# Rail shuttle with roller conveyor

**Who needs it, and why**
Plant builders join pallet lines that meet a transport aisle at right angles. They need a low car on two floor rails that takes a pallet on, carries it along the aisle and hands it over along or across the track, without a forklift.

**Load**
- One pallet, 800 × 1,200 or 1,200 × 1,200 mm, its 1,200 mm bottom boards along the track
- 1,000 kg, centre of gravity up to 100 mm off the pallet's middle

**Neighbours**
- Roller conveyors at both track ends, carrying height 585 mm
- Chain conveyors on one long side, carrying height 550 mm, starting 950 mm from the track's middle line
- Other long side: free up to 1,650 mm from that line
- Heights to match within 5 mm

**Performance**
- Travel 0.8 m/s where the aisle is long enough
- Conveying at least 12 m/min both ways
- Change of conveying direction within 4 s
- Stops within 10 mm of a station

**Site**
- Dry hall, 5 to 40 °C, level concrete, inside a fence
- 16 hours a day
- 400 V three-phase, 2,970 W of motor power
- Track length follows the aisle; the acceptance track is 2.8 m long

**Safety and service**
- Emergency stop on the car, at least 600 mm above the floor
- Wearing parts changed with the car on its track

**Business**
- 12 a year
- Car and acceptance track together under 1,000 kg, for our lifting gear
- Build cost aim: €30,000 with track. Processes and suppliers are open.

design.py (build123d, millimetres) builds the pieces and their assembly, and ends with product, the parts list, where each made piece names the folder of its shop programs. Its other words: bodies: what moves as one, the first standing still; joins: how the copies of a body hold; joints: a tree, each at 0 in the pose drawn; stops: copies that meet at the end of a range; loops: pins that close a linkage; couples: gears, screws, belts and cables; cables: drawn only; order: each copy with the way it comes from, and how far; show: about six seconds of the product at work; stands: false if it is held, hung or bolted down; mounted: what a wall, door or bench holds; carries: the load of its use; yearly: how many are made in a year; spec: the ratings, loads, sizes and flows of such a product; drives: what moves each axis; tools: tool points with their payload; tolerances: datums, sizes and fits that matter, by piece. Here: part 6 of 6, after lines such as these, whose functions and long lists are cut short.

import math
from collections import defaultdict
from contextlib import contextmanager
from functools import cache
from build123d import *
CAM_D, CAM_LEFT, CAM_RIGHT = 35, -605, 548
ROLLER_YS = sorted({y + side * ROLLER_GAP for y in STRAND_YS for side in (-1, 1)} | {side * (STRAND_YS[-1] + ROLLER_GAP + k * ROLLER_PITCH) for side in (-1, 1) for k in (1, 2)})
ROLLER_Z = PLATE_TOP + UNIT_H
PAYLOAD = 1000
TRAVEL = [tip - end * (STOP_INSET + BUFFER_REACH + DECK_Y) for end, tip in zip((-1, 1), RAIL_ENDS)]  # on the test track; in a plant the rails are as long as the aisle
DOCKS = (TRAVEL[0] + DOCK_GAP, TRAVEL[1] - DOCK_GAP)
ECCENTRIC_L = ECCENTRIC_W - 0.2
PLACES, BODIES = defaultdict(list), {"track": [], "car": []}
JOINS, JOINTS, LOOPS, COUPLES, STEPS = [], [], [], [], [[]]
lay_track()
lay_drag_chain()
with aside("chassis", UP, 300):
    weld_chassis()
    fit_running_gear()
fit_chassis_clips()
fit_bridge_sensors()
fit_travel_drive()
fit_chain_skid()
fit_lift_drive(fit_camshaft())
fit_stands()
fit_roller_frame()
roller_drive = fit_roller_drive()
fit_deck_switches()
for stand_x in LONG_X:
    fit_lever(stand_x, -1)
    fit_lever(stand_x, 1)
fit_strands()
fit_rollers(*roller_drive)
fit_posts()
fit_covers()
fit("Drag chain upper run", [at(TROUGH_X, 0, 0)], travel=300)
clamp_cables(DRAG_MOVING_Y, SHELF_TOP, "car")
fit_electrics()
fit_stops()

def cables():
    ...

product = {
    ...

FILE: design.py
    "stops": [{"joint": "travel", "at": TRAVEL[k // 2], "between": [f"End beam-{k // 2 + 1}", f"Buffer-{k + 1}"]} for k in range(4)],
    "loops": LOOPS,
    "couples": COUPLES,
    "drives": [
        {"joint": "travel", "by": ["Travel gearmotor-1", "Travel hollow shaft-1"], "rated": 1040, "peak": 1900, "speed": 990, "brake": True},
        # the gearmotor gives 85 N m at 80 rpm; through the chain (1:1) and the worm (7.5:1, 72 % at starting) that is 445 N m at the camshaft
        {"joint": "lift", "by": ["Lift gearmotor-1", "Lift hollow shaft-1"], "rated": 400, "peak": 600, "speed": 63, "brake": True},
        {"joint": "rollers", "by": ["Roller gearmotor-1", "Roller output shaft-1"], "rated": 39, "peak": 70, "speed": 414, "brake": True},
        {"joint": "strands", "by": ["Strand gearmotor-1", "Strand output shaft-1"], "rated": 88, "peak": 160, "speed": 454, "brake": True},
    ],
    "tools": [{"on": "Roller tube-9", "at": [0, ROLLER_YS[8], ROLLER_Z], "payload_kg": PAYLOAD}],
    "carries": [{"on": [f"Roller tube-{k}" for k in range(4, 16)], "newtons": round(9.81 * PAYLOAD)}],
    # Supply, from the floor cabinet through the five track connectors:
    #   400 V three-phase behind a 16 A breaker, 7.5 A rated and 14 A peak: one inverter for each motor
    #   24 V DC for the brakes, 1 A each behind a 6 A fuse: four brake contactors; the brakes hold 10 N m (travel, strands), 5 N m (lift) and 3.5 N m (rollers)
    #   24 V DC for the input module, the position reader and the sensors, 0.6 A behind a 2 A fuse
    # Motors: each has its own screened hybrid cable, unbroken from its track connector to its plug, with the screen bonded all round in both shells
    #   9 poles: three phases and earth, 1 mm2; the brake's two cores; the encoder's pair, which also reports the thermistor; that pair's own screen
    #   travel 1.1 kW 2.6 A on a 1.5 kW inverter; lift and strands 0.75 kW 1.9 A each on 0.75 kW inverters; rollers 0.37 kW 1.1 A on a 0.55 kW inverter
    # Earth: a green wire from the connector plate to a bolt in the apron, with lugs and toothed washers on bare steel; each motor, and the deck with it, through its cable
    # Power box, 24 V only: the screened control cable takes 12 of its 24 terminals: supply 2, fieldbus 3, stop button 4, the position reader's safety bus 3
    #   the link cable takes supply and fieldbus on to the signal box
    # Safety controller in the cabinet, wired in two channels past the controller and its bus: it opens the line contactor, removes the inverters' torque and drops all brakes
    #   at the car's stop button, in the power box's rear wall; at the stop buttons on the cabinet and beside each gate of the fence; when a gate's interlock switch opens
    #   when the position reader loses its code or its bus, or reports the car 60 mm past an end station
    #   when the stopping distance at the speed that the reader reports, 0.09 s x v + v^2 / (2 x 0.72 m/s2), reaches four fifths of the way to a buffer; it is 770 mm at 0.99 m/s, 45 at 0.2
    #   a key switch on the cabinet, with a hold-to-run button, bridges the overtravel and distance trips for creep away from the nearer buffer; the reader checks direction and speed
    # Docking: the controller ramps down by the reader's position and stops the car over the station's floor mark; the docking sensor releases lift and conveyors
    # Input module, 8 of 16 inputs, one light grey lead for each sensor: docking sensor (1), lower and upper deck switches (2, 3),
    #   the deck is down while only the lower switch sees the lift beam, and up while only the upper one does; the lift motor's encoder counts on from there to the dead centre
    #   a conveyor's encoder counts from where the load's tail clears a beam; the car travels and lifts only while all four beams are clear
    # The car works inside the plant's fence: its chains and the gap under the deck are open
    "cables": cables(),
    "order": STEPS[0],
    "show": [
        {"move": {"travel": DOCKS[0]}, "seconds": 1.2},
        {"move": {"lift": 180}, "seconds": 1},
        {"move": {"rollers": 500}, "seconds": 1.2, "steady": True},
        {"move": {"lift": 0}, "seconds": 1},
        {"move": {"travel": DOCKS[1]}, "seconds": 1.6},
        {"move": {"strands": 540}, "seconds": 1.2, "steady": True},
    ],
    "tolerances": {"Eccentric": {"features": [{"at": [0, 0, ECCENTRIC_L / 2], "size": "H7"}]},
                   "Camshaft": {"features": [{"at": [0, 0, 100], "d": CAM_D, "size": "h9"}]},
                   # the dowel holes are reamed through both once the housings are lined up and bolted on; each piece lists that cut as its own
                   "together": [["Stand", "Lever housing"]]},
    "stands": False,
    "mounted": [copy for copy in BODIES["track"] if copy.startswith(("Floor anchor", "Rail tab", "Station mark", "Code rail", "Trough foot"))],
    "spec": {"grams": 775000, "volts": 400, "watts": 2970},
}
